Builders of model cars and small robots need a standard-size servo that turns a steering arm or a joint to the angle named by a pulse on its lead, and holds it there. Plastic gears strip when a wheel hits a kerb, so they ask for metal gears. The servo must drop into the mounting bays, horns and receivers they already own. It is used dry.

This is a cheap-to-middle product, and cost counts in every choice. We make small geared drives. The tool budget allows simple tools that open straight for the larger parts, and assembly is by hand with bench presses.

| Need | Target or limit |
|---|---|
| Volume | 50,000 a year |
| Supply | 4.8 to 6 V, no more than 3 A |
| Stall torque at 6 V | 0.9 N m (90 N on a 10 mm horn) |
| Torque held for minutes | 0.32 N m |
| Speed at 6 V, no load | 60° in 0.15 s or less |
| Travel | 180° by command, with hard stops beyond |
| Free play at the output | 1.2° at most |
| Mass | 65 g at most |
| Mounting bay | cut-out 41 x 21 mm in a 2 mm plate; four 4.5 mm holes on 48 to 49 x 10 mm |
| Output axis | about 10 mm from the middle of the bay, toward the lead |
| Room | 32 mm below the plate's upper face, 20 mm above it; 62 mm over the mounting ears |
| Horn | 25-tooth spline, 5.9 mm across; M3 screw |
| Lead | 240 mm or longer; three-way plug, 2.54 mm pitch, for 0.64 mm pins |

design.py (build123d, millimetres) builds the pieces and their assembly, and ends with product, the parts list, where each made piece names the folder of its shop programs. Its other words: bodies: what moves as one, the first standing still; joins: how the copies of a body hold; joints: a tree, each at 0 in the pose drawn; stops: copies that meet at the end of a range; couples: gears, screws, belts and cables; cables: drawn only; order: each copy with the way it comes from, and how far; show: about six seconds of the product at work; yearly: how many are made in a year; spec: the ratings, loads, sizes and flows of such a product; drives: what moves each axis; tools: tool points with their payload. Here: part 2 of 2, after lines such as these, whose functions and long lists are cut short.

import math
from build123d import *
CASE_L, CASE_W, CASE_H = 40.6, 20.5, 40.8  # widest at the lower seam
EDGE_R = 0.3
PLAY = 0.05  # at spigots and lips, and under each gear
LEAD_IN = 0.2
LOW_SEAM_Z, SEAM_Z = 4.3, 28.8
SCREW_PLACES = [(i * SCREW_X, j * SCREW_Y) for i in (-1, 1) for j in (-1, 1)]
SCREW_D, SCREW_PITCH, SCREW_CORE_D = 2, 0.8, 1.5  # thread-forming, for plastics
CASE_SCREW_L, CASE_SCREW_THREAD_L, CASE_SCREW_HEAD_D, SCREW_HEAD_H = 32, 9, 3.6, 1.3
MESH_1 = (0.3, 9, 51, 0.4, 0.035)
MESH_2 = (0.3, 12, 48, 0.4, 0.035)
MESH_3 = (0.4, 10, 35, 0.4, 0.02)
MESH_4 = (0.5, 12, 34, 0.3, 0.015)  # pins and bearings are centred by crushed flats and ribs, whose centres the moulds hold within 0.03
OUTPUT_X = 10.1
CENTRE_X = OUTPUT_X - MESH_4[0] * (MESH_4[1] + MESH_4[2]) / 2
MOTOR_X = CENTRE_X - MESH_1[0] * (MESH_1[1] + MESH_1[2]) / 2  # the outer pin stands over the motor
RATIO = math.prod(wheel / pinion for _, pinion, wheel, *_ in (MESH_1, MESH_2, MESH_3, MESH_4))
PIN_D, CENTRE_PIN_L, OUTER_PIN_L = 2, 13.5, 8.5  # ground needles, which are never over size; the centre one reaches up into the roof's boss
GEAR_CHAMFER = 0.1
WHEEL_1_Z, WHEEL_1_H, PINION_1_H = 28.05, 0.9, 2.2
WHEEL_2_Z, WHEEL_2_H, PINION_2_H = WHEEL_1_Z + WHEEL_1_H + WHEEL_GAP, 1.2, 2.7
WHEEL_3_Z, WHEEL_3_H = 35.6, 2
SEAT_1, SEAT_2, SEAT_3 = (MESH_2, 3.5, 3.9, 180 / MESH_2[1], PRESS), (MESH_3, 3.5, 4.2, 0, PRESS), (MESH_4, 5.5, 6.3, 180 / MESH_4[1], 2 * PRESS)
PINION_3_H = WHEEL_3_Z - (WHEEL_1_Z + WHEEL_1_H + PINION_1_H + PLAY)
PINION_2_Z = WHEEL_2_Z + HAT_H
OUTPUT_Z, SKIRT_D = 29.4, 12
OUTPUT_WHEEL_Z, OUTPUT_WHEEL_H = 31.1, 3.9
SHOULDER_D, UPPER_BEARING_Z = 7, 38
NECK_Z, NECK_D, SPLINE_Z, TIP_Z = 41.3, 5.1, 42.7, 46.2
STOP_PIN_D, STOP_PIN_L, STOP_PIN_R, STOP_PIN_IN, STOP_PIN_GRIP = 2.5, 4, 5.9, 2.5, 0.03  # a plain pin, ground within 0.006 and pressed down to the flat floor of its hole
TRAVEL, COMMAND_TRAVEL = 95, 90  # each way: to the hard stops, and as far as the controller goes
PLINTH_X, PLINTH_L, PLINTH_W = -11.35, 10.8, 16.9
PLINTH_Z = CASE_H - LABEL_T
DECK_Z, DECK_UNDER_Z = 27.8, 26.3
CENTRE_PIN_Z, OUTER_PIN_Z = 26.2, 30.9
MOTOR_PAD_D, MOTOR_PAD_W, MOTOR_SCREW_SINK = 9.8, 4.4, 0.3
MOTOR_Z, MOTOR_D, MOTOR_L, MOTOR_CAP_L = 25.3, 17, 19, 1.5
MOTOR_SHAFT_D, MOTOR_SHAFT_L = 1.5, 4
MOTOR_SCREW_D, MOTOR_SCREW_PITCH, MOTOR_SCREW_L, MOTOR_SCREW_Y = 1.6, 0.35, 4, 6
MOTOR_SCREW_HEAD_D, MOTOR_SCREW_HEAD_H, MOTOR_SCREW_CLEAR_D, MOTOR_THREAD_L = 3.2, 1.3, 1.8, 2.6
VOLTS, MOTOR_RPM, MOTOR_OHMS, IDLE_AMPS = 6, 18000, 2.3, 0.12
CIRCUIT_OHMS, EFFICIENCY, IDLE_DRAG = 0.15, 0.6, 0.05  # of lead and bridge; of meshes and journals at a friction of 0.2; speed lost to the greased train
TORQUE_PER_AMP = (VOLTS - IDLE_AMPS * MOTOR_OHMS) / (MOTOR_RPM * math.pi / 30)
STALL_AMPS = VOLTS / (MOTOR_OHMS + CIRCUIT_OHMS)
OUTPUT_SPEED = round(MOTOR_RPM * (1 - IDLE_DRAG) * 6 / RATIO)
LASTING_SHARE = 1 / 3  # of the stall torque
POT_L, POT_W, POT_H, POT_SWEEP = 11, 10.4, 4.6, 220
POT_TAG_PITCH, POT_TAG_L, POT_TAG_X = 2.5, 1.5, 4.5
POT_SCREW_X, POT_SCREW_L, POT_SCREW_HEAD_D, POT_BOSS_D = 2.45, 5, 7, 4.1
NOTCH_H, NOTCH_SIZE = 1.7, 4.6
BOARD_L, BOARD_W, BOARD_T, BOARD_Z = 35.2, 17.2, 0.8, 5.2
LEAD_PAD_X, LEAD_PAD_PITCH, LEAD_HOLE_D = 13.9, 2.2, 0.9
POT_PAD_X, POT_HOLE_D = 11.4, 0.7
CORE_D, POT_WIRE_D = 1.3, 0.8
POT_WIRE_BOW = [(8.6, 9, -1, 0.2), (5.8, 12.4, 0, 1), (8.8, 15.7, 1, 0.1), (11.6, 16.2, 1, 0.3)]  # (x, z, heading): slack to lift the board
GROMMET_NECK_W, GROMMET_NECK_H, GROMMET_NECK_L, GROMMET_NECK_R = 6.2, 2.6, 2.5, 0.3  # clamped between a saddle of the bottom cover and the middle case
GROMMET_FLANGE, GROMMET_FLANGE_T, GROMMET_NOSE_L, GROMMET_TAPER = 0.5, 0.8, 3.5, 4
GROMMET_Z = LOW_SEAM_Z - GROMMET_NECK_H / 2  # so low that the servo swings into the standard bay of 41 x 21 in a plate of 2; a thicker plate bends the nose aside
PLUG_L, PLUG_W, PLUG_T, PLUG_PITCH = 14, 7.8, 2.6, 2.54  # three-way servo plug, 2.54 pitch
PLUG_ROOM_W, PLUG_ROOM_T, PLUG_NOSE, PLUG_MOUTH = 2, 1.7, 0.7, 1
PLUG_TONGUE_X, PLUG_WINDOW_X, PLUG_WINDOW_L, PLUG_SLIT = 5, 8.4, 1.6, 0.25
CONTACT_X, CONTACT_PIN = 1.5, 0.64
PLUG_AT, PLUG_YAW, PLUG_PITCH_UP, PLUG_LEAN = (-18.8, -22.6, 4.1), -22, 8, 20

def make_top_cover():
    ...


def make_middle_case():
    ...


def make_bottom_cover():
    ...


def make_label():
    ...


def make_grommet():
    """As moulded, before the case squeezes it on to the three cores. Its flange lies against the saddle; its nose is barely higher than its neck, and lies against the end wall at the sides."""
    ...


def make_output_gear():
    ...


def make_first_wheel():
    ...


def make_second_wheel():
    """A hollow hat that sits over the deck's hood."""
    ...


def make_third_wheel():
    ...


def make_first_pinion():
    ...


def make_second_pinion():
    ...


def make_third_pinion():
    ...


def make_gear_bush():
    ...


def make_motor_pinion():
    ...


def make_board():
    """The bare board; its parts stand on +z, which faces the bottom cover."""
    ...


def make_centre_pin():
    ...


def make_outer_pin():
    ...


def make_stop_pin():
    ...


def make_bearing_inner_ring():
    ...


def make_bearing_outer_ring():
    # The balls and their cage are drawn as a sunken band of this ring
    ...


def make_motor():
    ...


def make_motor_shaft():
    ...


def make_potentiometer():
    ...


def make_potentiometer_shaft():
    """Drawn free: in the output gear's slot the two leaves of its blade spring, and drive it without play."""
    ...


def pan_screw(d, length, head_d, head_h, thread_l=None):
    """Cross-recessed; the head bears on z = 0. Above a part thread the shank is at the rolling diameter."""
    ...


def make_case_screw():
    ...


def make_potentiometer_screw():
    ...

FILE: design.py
def make_motor_screw():
    return pan_screw(MOTOR_SCREW_D, MOTOR_SCREW_L, MOTOR_SCREW_HEAD_D, MOTOR_SCREW_HEAD_H)


def make_plug_housing():
    """x runs from the wire end to the mouth; the latch tongues face -y."""
    along = (Align.MIN, Align.CENTER, Align.CENTER)
    behind = (Align.MIN, Align.MAX, Align.CENTER)
    with BuildPart() as plug:
        Box(PLUG_L, PLUG_T, PLUG_W, align=along)
        chamfer(plug.edges().filter_by(Axis.X), GEAR_CHAMFER)
        for z in (-PLUG_PITCH, 0, PLUG_PITCH):
            with Locations((0, 0, z)):
                Box(PLUG_L - PLUG_NOSE, PLUG_ROOM_T, PLUG_ROOM_W, align=along, mode=Mode.SUBTRACT)
                Box(PLUG_L, PLUG_MOUTH, PLUG_MOUTH, align=along, mode=Mode.SUBTRACT)
            with Locations((PLUG_WINDOW_X, 0, z)):
                Box(PLUG_WINDOW_L, PLUG_T, PLUG_ROOM_W, align=behind, mode=Mode.SUBTRACT)
            with Locations(*[(PLUG_TONGUE_X, 0, z + side * (PLUG_ROOM_W - PLUG_SLIT) / 2) for side in (1, -1)]):
                Box(PLUG_WINDOW_X - PLUG_TONGUE_X, PLUG_T, PLUG_SLIT, align=behind, mode=Mode.SUBTRACT)
        with Locations((PLUG_TONGUE_X, -PLUG_ROOM_T / 2, -PLUG_W / 2)):  # the outer tongue lies open at the edge
            Box(PLUG_WINDOW_X + PLUG_WINDOW_L - PLUG_TONGUE_X, PLUG_T, PLUG_W - 2 * PLUG_PITCH - PLUG_ROOM_W + PLUG_SLIT, align=behind, mode=Mode.SUBTRACT)
    return plug.part


def make_plug_contact():
    """A crimp barrel, and a box that takes a square pin and shows in the latch window."""
    with BuildPart() as contact:
        with BuildSketch(Plane.YZ.offset(CONTACT_X)):
            Circle(PLUG_ROOM_T / 2)
            Circle(CORE_D / 2, mode=Mode.SUBTRACT)
        extrude(amount=PLUG_WINDOW_X - CONTACT_X)
        with BuildSketch(Plane.YZ.offset(PLUG_WINDOW_X)):
            RectangleRounded(PLUG_ROOM_T, PLUG_ROOM_W - LEAD_IN, LEAD_IN)
            Rectangle(CONTACT_PIN, CONTACT_PIN, mode=Mode.SUBTRACT)
        extrude(amount=PLUG_L - PLUG_NOSE - PLUG_WINDOW_X)
        with Locations((PLUG_WINDOW_X + LEAD_IN, -PLUG_ROOM_T / 2, 0)):
            Box(PLUG_WINDOW_L - 2 * LEAD_IN, EDGE_R, PLUG_ROOM_W - 3 * LEAD_IN, align=(Align.MIN, Align.MAX, Align.CENTER))  # latch
    return contact.part


PLUG_PLACE = Pos(PLUG_AT) * Rot(0, 0, PLUG_YAW) * Rot(0, -PLUG_PITCH_UP, 0) * Rot(PLUG_LEAN, 0, 0)
OVER = Rot(180, 0, 0)

# The lead, some 270 long, comes round the case on its edge: (x, y, z, twist) of the middle core
LEAD_WAY = [(30.5, 3.3, 2.7, 5), (45, 20.5, 2, 35), (57, 33, 2, 60), (59.5, 44, 2, 70), (52, 51, 2, 70), (41, 50, 2, 70), (32, 43, 2, 70), (29.5, 33, 2, 70),
            (36.5, 26, 2.2, 70), (46.5, 28.5, 3, 70), (51.5, 36.5, 4.2, 70), (47, 44, 5.4, 70), (35, 44.5, 6, 65), (21, 39.5, 4, 50), (6, 32.5, 1.6, 35),
            (-4, 28.7, 1.7, 45), (-12, 25.5, 1.9, 68), (-20, 19.8, 2, 88), (-28, 10.4, 2, 90), (-32.1, 1, 2, 98), (-32.1, -9, 2, 105), (-28.5, -15, 2, 112)]


def lead_core(place, finish):
    """One core of the ribbon, from its pad through the grommet to its contact; place is -1, 0 or 1."""
    through = [["case", [LEAD_PAD_X, place * LEAD_PAD_PITCH, BOARD_Z], [1, 0, -1.5]],
               ["case", [CASE_L / 2 - GROMMET_NECK_L - GROMMET_FLANGE_T, place * CORE_D, GROMMET_Z], [1, 0, 0]],
               ["case", [CASE_L / 2 + GROMMET_NOSE_L + 1, place * CORE_D, GROMMET_Z], [1, 0, 0]]]
    mouth = (PLUG_PLACE * Pos(0, 0, place * PLUG_PITCH)).position
    ahead = (PLUG_PLACE * Pos(1, 0, place * PLUG_PITCH)).position - mouth
    middle = [Vector(CASE_L / 2, 0, GROMMET_Z), *[Vector(p[:3]) for p in LEAD_WAY], PLUG_PLACE.position]
    for before, here, after, (*_, twist) in zip(middle, middle[1:], middle[2:], LEAD_WAY):
        way = ((after - here).normalized() + (here - before).normalized()).normalized()
        across = Vector(-way.Y, way.X, 0) * math.cos(math.radians(twist)) + Vector(0, 0, math.sin(math.radians(twist)))
        through.append(["case", list(here + across * place * CORE_D), list(way)])
    through += [["case", list(mouth), list(ahead)], ["case", list(mouth + ahead * PLUG_TONGUE_X), list(ahead)]]
    return {"d": CORE_D, "finish": finish, "through": through}


def pot_wire(place, finish):
    y = place * POT_TAG_PITCH
    way = [(POT_PAD_X, BOARD_Z + BOARD_T, 0, 1), *POT_WIRE_BOW, (OUTPUT_X + POT_TAG_X, DECK_UNDER_Z - POT_H - POT_TAG_L, 0, 1)]
    return {"d": POT_WIRE_D, "finish": finish, "through": [["case", [x, y, z], [dx, 0, dz]] for x, z, dx, dz in way]}


if __name__ == "__main__":
    inner_ring, outer_ring = make_bearing_inner_ring(), make_bearing_outer_ring()
    case_screw, motor_screw, contact = make_case_screw(), make_motor_screw(), make_plug_contact()
    assembly = Compound(children=[
        Location((0, 0, 0)) * make_middle_case(),  # Middle case-1
        Location((0, 0, 0)) * make_top_cover(),  # Top cover-1
        Location((0, 0, 0)) * make_bottom_cover(),  # Bottom cover-1
        Location((PLINTH_X, 0, PLINTH_Z)) * make_label(),  # Label-1
        *[Pos(x, y, NOTCH_H) * OVER * case_screw for x, y in SCREW_PLACES],  # Case screw
        Location((OUTPUT_X, 0, OUTPUT_Z)) * make_output_gear(),  # Output gear-1
        Location((OUTPUT_X + STOP_PIN_R, 0, OUTPUT_WHEEL_Z + OUTPUT_WHEEL_H - STOP_PIN_IN)) * make_stop_pin(),  # Stop pin-1
        *[Pos(OUTPUT_X, 0, z) * inner_ring for z in (OUTPUT_Z, UPPER_BEARING_Z)],  # Bearing inner ring
        *[Pos(OUTPUT_X, 0, z) * outer_ring for z in (OUTPUT_Z, UPPER_BEARING_Z)],  # Bearing outer ring
        Location((CENTRE_X, 0, CENTRE_PIN_Z)) * make_centre_pin(),  # Centre pin-1
        Location((MOTOR_X, 0, OUTER_PIN_Z)) * make_outer_pin(),  # Outer pin-1
        Location((CENTRE_X, 0, WHEEL_1_Z)) * make_first_wheel(),  # First wheel-1
        Pos(CENTRE_X, 0, WHEEL_1_Z + WHEEL_1_H) * Rot(0, 0, SEAT_1[3]) * OVER * make_first_pinion(),  # First pinion-1
        Location((MOTOR_X, 0, WHEEL_2_Z)) * make_second_wheel(),  # Second wheel-1
        Pos(MOTOR_X, 0, PINION_2_Z) * OVER * make_second_pinion(),  # Second pinion-1
        Pos(CENTRE_X, 0, WHEEL_3_Z + WHEEL_3_H) * OVER * make_third_wheel(),  # Third wheel-1
        Pos(CENTRE_X, 0, WHEEL_3_Z) * Rot(0, 0, SEAT_3[3]) * make_third_pinion(),  # Third pinion-1
        Location((CENTRE_X, 0, WHEEL_3_Z - PINION_3_H)) * make_gear_bush(),  # Gear bush-1
        Location((MOTOR_X, 0, MOTOR_Z)) * make_motor(),  # Motor-1
        Location((MOTOR_X, 0, MOTOR_Z)) * make_motor_shaft(),  # Motor shaft-1
        Pos(MOTOR_X, 0, MOTOR_Z + MOTOR_SHAFT_L) * OVER * make_motor_pinion(),  # Motor pinion-1
        *[Pos(MOTOR_X, y, DECK_Z - MOTOR_SCREW_SINK) * motor_screw for y in (-MOTOR_SCREW_Y, MOTOR_SCREW_Y)],  # Motor screw
        Location((OUTPUT_X, 0, DECK_UNDER_Z)) * make_potentiometer(),  # Potentiometer-1
        Location((OUTPUT_X, 0, DECK_UNDER_Z)) * make_potentiometer_shaft(),  # Potentiometer shaft-1
        Pos(POT_SCREW_X, 0, DECK_UNDER_Z - POT_H) * OVER * make_potentiometer_screw(),  # Potentiometer screw-1
        Pos(0, 0, BOARD_Z + BOARD_T) * OVER * make_board(),  # Board-1
        Location((CASE_L / 2, 0, GROMMET_Z)) * make_grommet(),  # Grommet-1
        PLUG_PLACE * make_plug_housing(),  # Plug housing-1
        *[PLUG_PLACE * Pos(0, 0, z) * contact for z in (-PLUG_PITCH, 0, PLUG_PITCH)],  # Plug contact
    ])

CASE_FINISH = "#3a3937 plastic"
MOTOR_NAME = (f"brushed DC motor, {MOTOR_D} x {MOTOR_L} can, plain shaft of {MOTOR_SHAFT_D}, {VOLTS} V, {MOTOR_RPM} rpm, "
              f"stall {1000 * TORQUE_PER_AMP * (VOLTS / MOTOR_OHMS - IDLE_AMPS):.1f} mN m at {VOLTS / MOTOR_OHMS:.1f} A")
POT_NAME = f"servo potentiometer 5k linear, {POT_L} mm, {POT_SWEEP} degrees, split blade shaft"
BEARING_NAME = "ball bearing MR106 open, 6 x 10 x 2.5"
PLUG_NAME = "servo plug, 3 crimp sockets, 2.54 mm pitch, 3 A"
STALL_TORQUE = round(TORQUE_PER_AMP * (STALL_AMPS - IDLE_AMPS) * RATIO * EFFICIENCY, 2)
HORN_PULL = 90  # newtons at 10 mm, the rated 0.9 N m
ABOVE, BELOW = [0, 0, 1], [0, 0, -1]

product = {
    "name": "Standard metal-gear servo",
    "yearly": 50000,
    "pieces": {
        "Middle case": {"folder": "middle_case", "material": "PA6-GF30", "finish": CASE_FINISH},
        "Top cover": {"folder": "top_cover", "material": "PA6-GF30", "finish": CASE_FINISH},
        "Bottom cover": {"folder": "bottom_cover", "material": "PA6-GF30", "finish": CASE_FINISH},
        "Label": {"folder": "label", "material": "PET", "finish": "#dfe1ea plastic"},
        "Grommet": {"folder": "grommet", "material": "rubber NBR", "finish": "black rubber"},
        "Output gear": {"folder": "output_gear", "material": "brass C360", "finish": "brass"},
        "First wheel": {"folder": "first_wheel", "material": "brass C360", "finish": "brass"},
        "Second wheel": {"folder": "second_wheel", "material": "brass C360", "finish": "brass"},
        "Third wheel": {"folder": "third_wheel", "material": "alloy steel 42CrMo4", "finish": "steel"},
        "Motor pinion": {"folder": "motor_pinion", "material": "free-cutting steel 11SMnPb30", "finish": "steel"},
        "First pinion": {"folder": "first_pinion", "material": "phosphor bronze", "finish": "bronze"},
        "Second pinion": {"folder": "second_pinion", "material": "case-hardening steel 16MnCr5", "finish": "steel"},
        "Third pinion": {"folder": "third_pinion", "material": "alloy steel 42CrMo4", "finish": "steel"},
        "Gear bush": {"folder": "gear_bush", "material": "phosphor bronze", "finish": "bronze"},
        "Board": {"folder": "board", "material": "FR4", "finish": "green plastic"},
        "Centre pin": {"bought": f"hardened ground pin {PIN_D} h6 x {CENTRE_PIN_L}, steel", "material": "hardened steel, 60 HRC", "finish": "ground steel", "grams": 0.3},
        "Outer pin": {"bought": f"hardened ground pin {PIN_D} h6 x {OUTER_PIN_L}, steel", "material": "hardened steel, 60 HRC", "finish": "ground steel", "grams": 0.2},
        "Stop pin": {"bought": f"hardened ground pin {STOP_PIN_D} h6 x {STOP_PIN_L}, steel", "material": "hardened steel, 60 HRC", "finish": "ground steel", "grams": 0.15},
        "Bearing inner ring": {"bought": BEARING_NAME, "material": "bearing steel 100Cr6", "finish": "steel", "grams": 0.2},
        "Bearing outer ring": {"bought": BEARING_NAME, "material": "bearing steel 100Cr6", "finish": "steel", "grams": 0.4},
        "Motor": {"bought": MOTOR_NAME, "material": "steel", "finish": "zinc steel", "grams": 16.7,
                  "threads": [{"male": False, "d": MOTOR_SCREW_D, "pitch": MOTOR_SCREW_PITCH, "from": [0, y, 0], "to": [0, y, -MOTOR_THREAD_L]} for y in (-MOTOR_SCREW_Y, MOTOR_SCREW_Y)]},
        "Motor shaft": {"bought": MOTOR_NAME, "material": "steel", "finish": "steel", "grams": 0.35},
        "Motor screw": {"bought": "ISO7045 M1.6x4"},  # set with thread lock, which is not listed
        "Potentiometer": {"bought": POT_NAME, "material": "PBT-GF30", "finish": "black plastic", "grams": 1},
        "Potentiometer shaft": {"bought": POT_NAME, "material": "acetal (POM)", "finish": "black plastic", "grams": 0.15},
        "Potentiometer screw": {"bought": "thread-forming screw for plastics 2 x 5, pan head with a flange of 7, cross recess", "material": "steel", "finish": "zinc steel", "grams": 0.3,
                                "threads": [{"male": True, "d": SCREW_D, "pitch": -SCREW_PITCH, "from": [0, 0, 0], "to": [0, 0, -POT_SCREW_L]}]},
        "Case screw": {"bought": "thread-forming screw for plastics 2 x 32, pan head, cross recess", "material": "steel", "finish": "nickel", "grams": 0.7,
                       "threads": [{"male": True, "d": SCREW_D, "pitch": -SCREW_PITCH, "from": [0, 0, CASE_SCREW_THREAD_L - CASE_SCREW_L], "to": [0, 0, -CASE_SCREW_L]}]},
        "Plug housing": {"bought": PLUG_NAME, "material": "PA6", "finish": CASE_FINISH, "grams": 0.2},
        "Plug contact": {"bought": PLUG_NAME, "material": "phosphor bronze", "finish": "tin", "grams": 0.08},
    },
    "bodies": {
        "case": ["Middle case-1"],
        "output": ["Output gear-1", "Stop pin-1", "Bearing outer ring-1", "Bearing inner ring-2", "Potentiometer shaft-1"],  # the shaft is keyed by its sprung blade
        "third gear": ["Third wheel-1", "Third pinion-1", "Gear bush-1"],
        "second gear": ["Second wheel-1", "Second pinion-1"],
        "first gear": ["First wheel-1", "First pinion-1"],
        "rotor": ["Motor shaft-1", "Motor pinion-1"],
    },
    "joins": [
        ["First pinion-1", "First wheel-1", "press"], ["Second pinion-1", "Second wheel-1", "press"], ["Third pinion-1", "Third wheel-1", "press"],
        ["Motor pinion-1", "Motor shaft-1", "press"], ["Stop pin-1", "Output gear-1", "press"],
        ["Bearing inner ring-1", "Middle case-1", "press"], ["Bearing outer ring-2", "Top cover-1", "press"],
        ["Centre pin-1", "Middle case-1", "press"], ["Outer pin-1", "Middle case-1", "press"], ["Centre pin-1", "Top cover-1", "press"], ["Outer pin-1", "Top cover-1", "press"],
        ["Gear bush-1", "Third pinion-1", "glue"], ["Board-1", "Motor-1", "solder"], ["Label-1", "Top cover-1", "glue"],
    ],
    "joints": [
        {"name": "output", "type": "hinge", "on": "case", "moves": "output", "at": [OUTPUT_X, 0, UPPER_BEARING_Z], "axis": ABOVE, "range": [-TRAVEL, TRAVEL]},
        {"name": "third gear", "type": "hinge", "on": "case", "moves": "third gear", "at": [CENTRE_X, 0, WHEEL_3_Z], "axis": ABOVE},
        {"name": "second gear", "type": "hinge", "on": "case", "moves": "second gear", "at": [MOTOR_X, 0, PINION_2_Z], "axis": ABOVE},
        {"name": "first gear", "type": "hinge", "on": "case", "moves": "first gear", "at": [CENTRE_X, 0, WHEEL_1_Z + WHEEL_1_H], "axis": ABOVE},
        {"name": "rotor", "type": "hinge", "on": "case", "moves": "rotor", "at": [MOTOR_X, 0, MOTOR_Z], "axis": ABOVE},
    ],
    "stops": [{"joint": "output", "at": end, "between": ["Stop pin-1", "Top cover-1"]} for end in (-TRAVEL, TRAVEL)],
    "couples": [
        {"follows": "third gear", "drive": "output", "ratio": -MESH_4[2] / MESH_4[1], "between": ["Third pinion-1", "Output gear-1"]},
        {"follows": "second gear", "drive": "third gear", "ratio": -MESH_3[2] / MESH_3[1], "between": ["Second pinion-1", "Third wheel-1"]},
        {"follows": "first gear", "drive": "second gear", "ratio": -MESH_2[2] / MESH_2[1], "between": ["First pinion-1", "Second wheel-1"]},
        {"follows": "rotor", "drive": "first gear", "ratio": -MESH_1[2] / MESH_1[1], "between": ["Motor pinion-1", "First wheel-1"]},
    ],
    "drives": [{"joint": "output", "by": ["Motor-1", "Motor shaft-1"], "rated": round(STALL_TORQUE * LASTING_SHARE, 2), "peak": STALL_TORQUE, "speed": OUTPUT_SPEED, "brake": False}],
    "tools": [{"on": "Output gear-1", "at": [OUTPUT_X, 0, TIP_Z], "payload_kg": 9}],
    # Rails: VBAT, 4.8 to 6 V and 2.45 A at stall, from the receiver by the red and black cores (3 A plug) to J1; +3V3, 5 mA, from regulator U2.
    # Motor: H-bridge Q1 to Q4 (over 5 A); its tabs are soldered into the board at M1, so it has no cable.
    # Potentiometer: +3V3, wiper and ground by three wires to RV1; the wiper goes to the converter of U1.
    # Command: pulses by the white core to U1. There is no brake, fan or stop button; R1 to R4 hold the bridge off while U1 does not drive it.
    # Its program is loaded at TP1 to TP3, which face the bottom cover. It keeps the output off the stops, and holds an overloaded motor to its lasting current.
    # The cores are one ribbon, drawn one by one. It is threaded through the grommet and soldered to the board before these go in
    "cables": [lead_core(1, "white plastic"), lead_core(0, "#c0283c plastic"), lead_core(-1, "black plastic"),
               pot_wire(1, "red plastic"), pot_wire(0, "yellow plastic"), pot_wire(-1, "blue plastic")],
    "order": [
        {"put": ["Middle case-1"]},
        {"put": ["Potentiometer-1", "Potentiometer shaft-1"], "from": BELOW, "travel": 35},
        {"put": ["Potentiometer screw-1"], "from": BELOW, "travel": 30},
        {"group": "first gear", "steps": [{"put": ["First wheel-1"]}, {"put": ["First pinion-1"], "from": ABOVE, "travel": 5}]},
        {"put": ["@first gear"], "path": [[0, 0, SEAM_Z + 2 * PLAY - WHEEL_1_Z], [0, 22, 0]]},
        {"put": ["Centre pin-1"], "from": ABOVE, "travel": 10},
        {"group": "motor", "steps": [{"put": ["Motor-1", "Motor shaft-1"]}, {"put": ["Motor pinion-1"], "from": ABOVE, "travel": 5}]},
        {"put": ["@motor"], "from": BELOW, "travel": 30},
        {"put": ["Motor screw-1", "Motor screw-2"], "from": ABOVE, "travel": 16},
        {"put": ["Board-1"], "from": BELOW, "travel": 8},  # U1 is programmed now, and the potentiometer is turned to its centre
        {"put": ["Grommet-1"], "from": BELOW, "travel": 8},
        {"put": ["Plug housing-1", "Plug contact-1", "Plug contact-2", "Plug contact-3"], "from": [0, -1, 0], "travel": 10},
        {"put": ["Bottom cover-1"], "from": BELOW, "travel": 8},
        {"put": ["Outer pin-1"], "from": ABOVE, "travel": 10},
        {"group": "second gear", "steps": [{"put": ["Second wheel-1"]}, {"put": ["Second pinion-1"], "from": ABOVE, "travel": 5}]},
        {"put": ["@second gear"], "from": ABOVE, "travel": 12},
        {"put": ["Bearing inner ring-1", "Bearing outer ring-1"], "from": ABOVE, "travel": 12},  # pressed by its inner ring
        {"group": "output", "steps": [{"put": ["Output gear-1"]}, {"put": ["Stop pin-1"], "from": ABOVE, "travel": 14}]},
        {"put": ["@output"], "from": ABOVE, "travel": 12},
        {"group": "third gear", "steps": [{"put": ["Third wheel-1"]}, {"put": ["Third pinion-1"], "from": BELOW, "travel": 5},
                                          {"put": ["Gear bush-1"], "from": ABOVE, "travel": 8}]},
        {"put": ["@third gear"], "from": ABOVE, "travel": 16},
        {"group": "top", "steps": [{"put": ["Top cover-1"]}, {"put": ["Bearing inner ring-2", "Bearing outer ring-2"], "from": BELOW, "travel": 14}]},  # pressed by its outer ring
        {"put": ["@top"], "from": ABOVE, "travel": 20},
        {"put": [f"Case screw-{k}" for k in (1, 2, 3, 4)], "from": BELOW, "travel": 36},
        {"put": ["Label-1"], "from": ABOVE, "travel": 8},  # the test stand then teaches it its neutral through the lead
    ],
    "show": [{"move": {"output": 90}, "seconds": 1}, {"move": {"output": -90}, "seconds": 1.6}, {"move": {"output": 45}, "seconds": 1.2},
             {"move": {"output": -45}, "seconds": 1}, {"move": {"output": 0}, "seconds": 0.8}],
    "spec": {"grams": 56, "volts": VOLTS, "watts": round(VOLTS * STALL_AMPS, 1), "mates": [["Output gear-1", "M3"]],
             "loads": [{"joint": "output", "newton_metres": STALL_TORQUE}, {"on": "Output gear-1", "newtons": HORN_PULL, "way": [0, 1, 0], "at": [OUTPUT_X, 0, TIP_Z]}]},
}
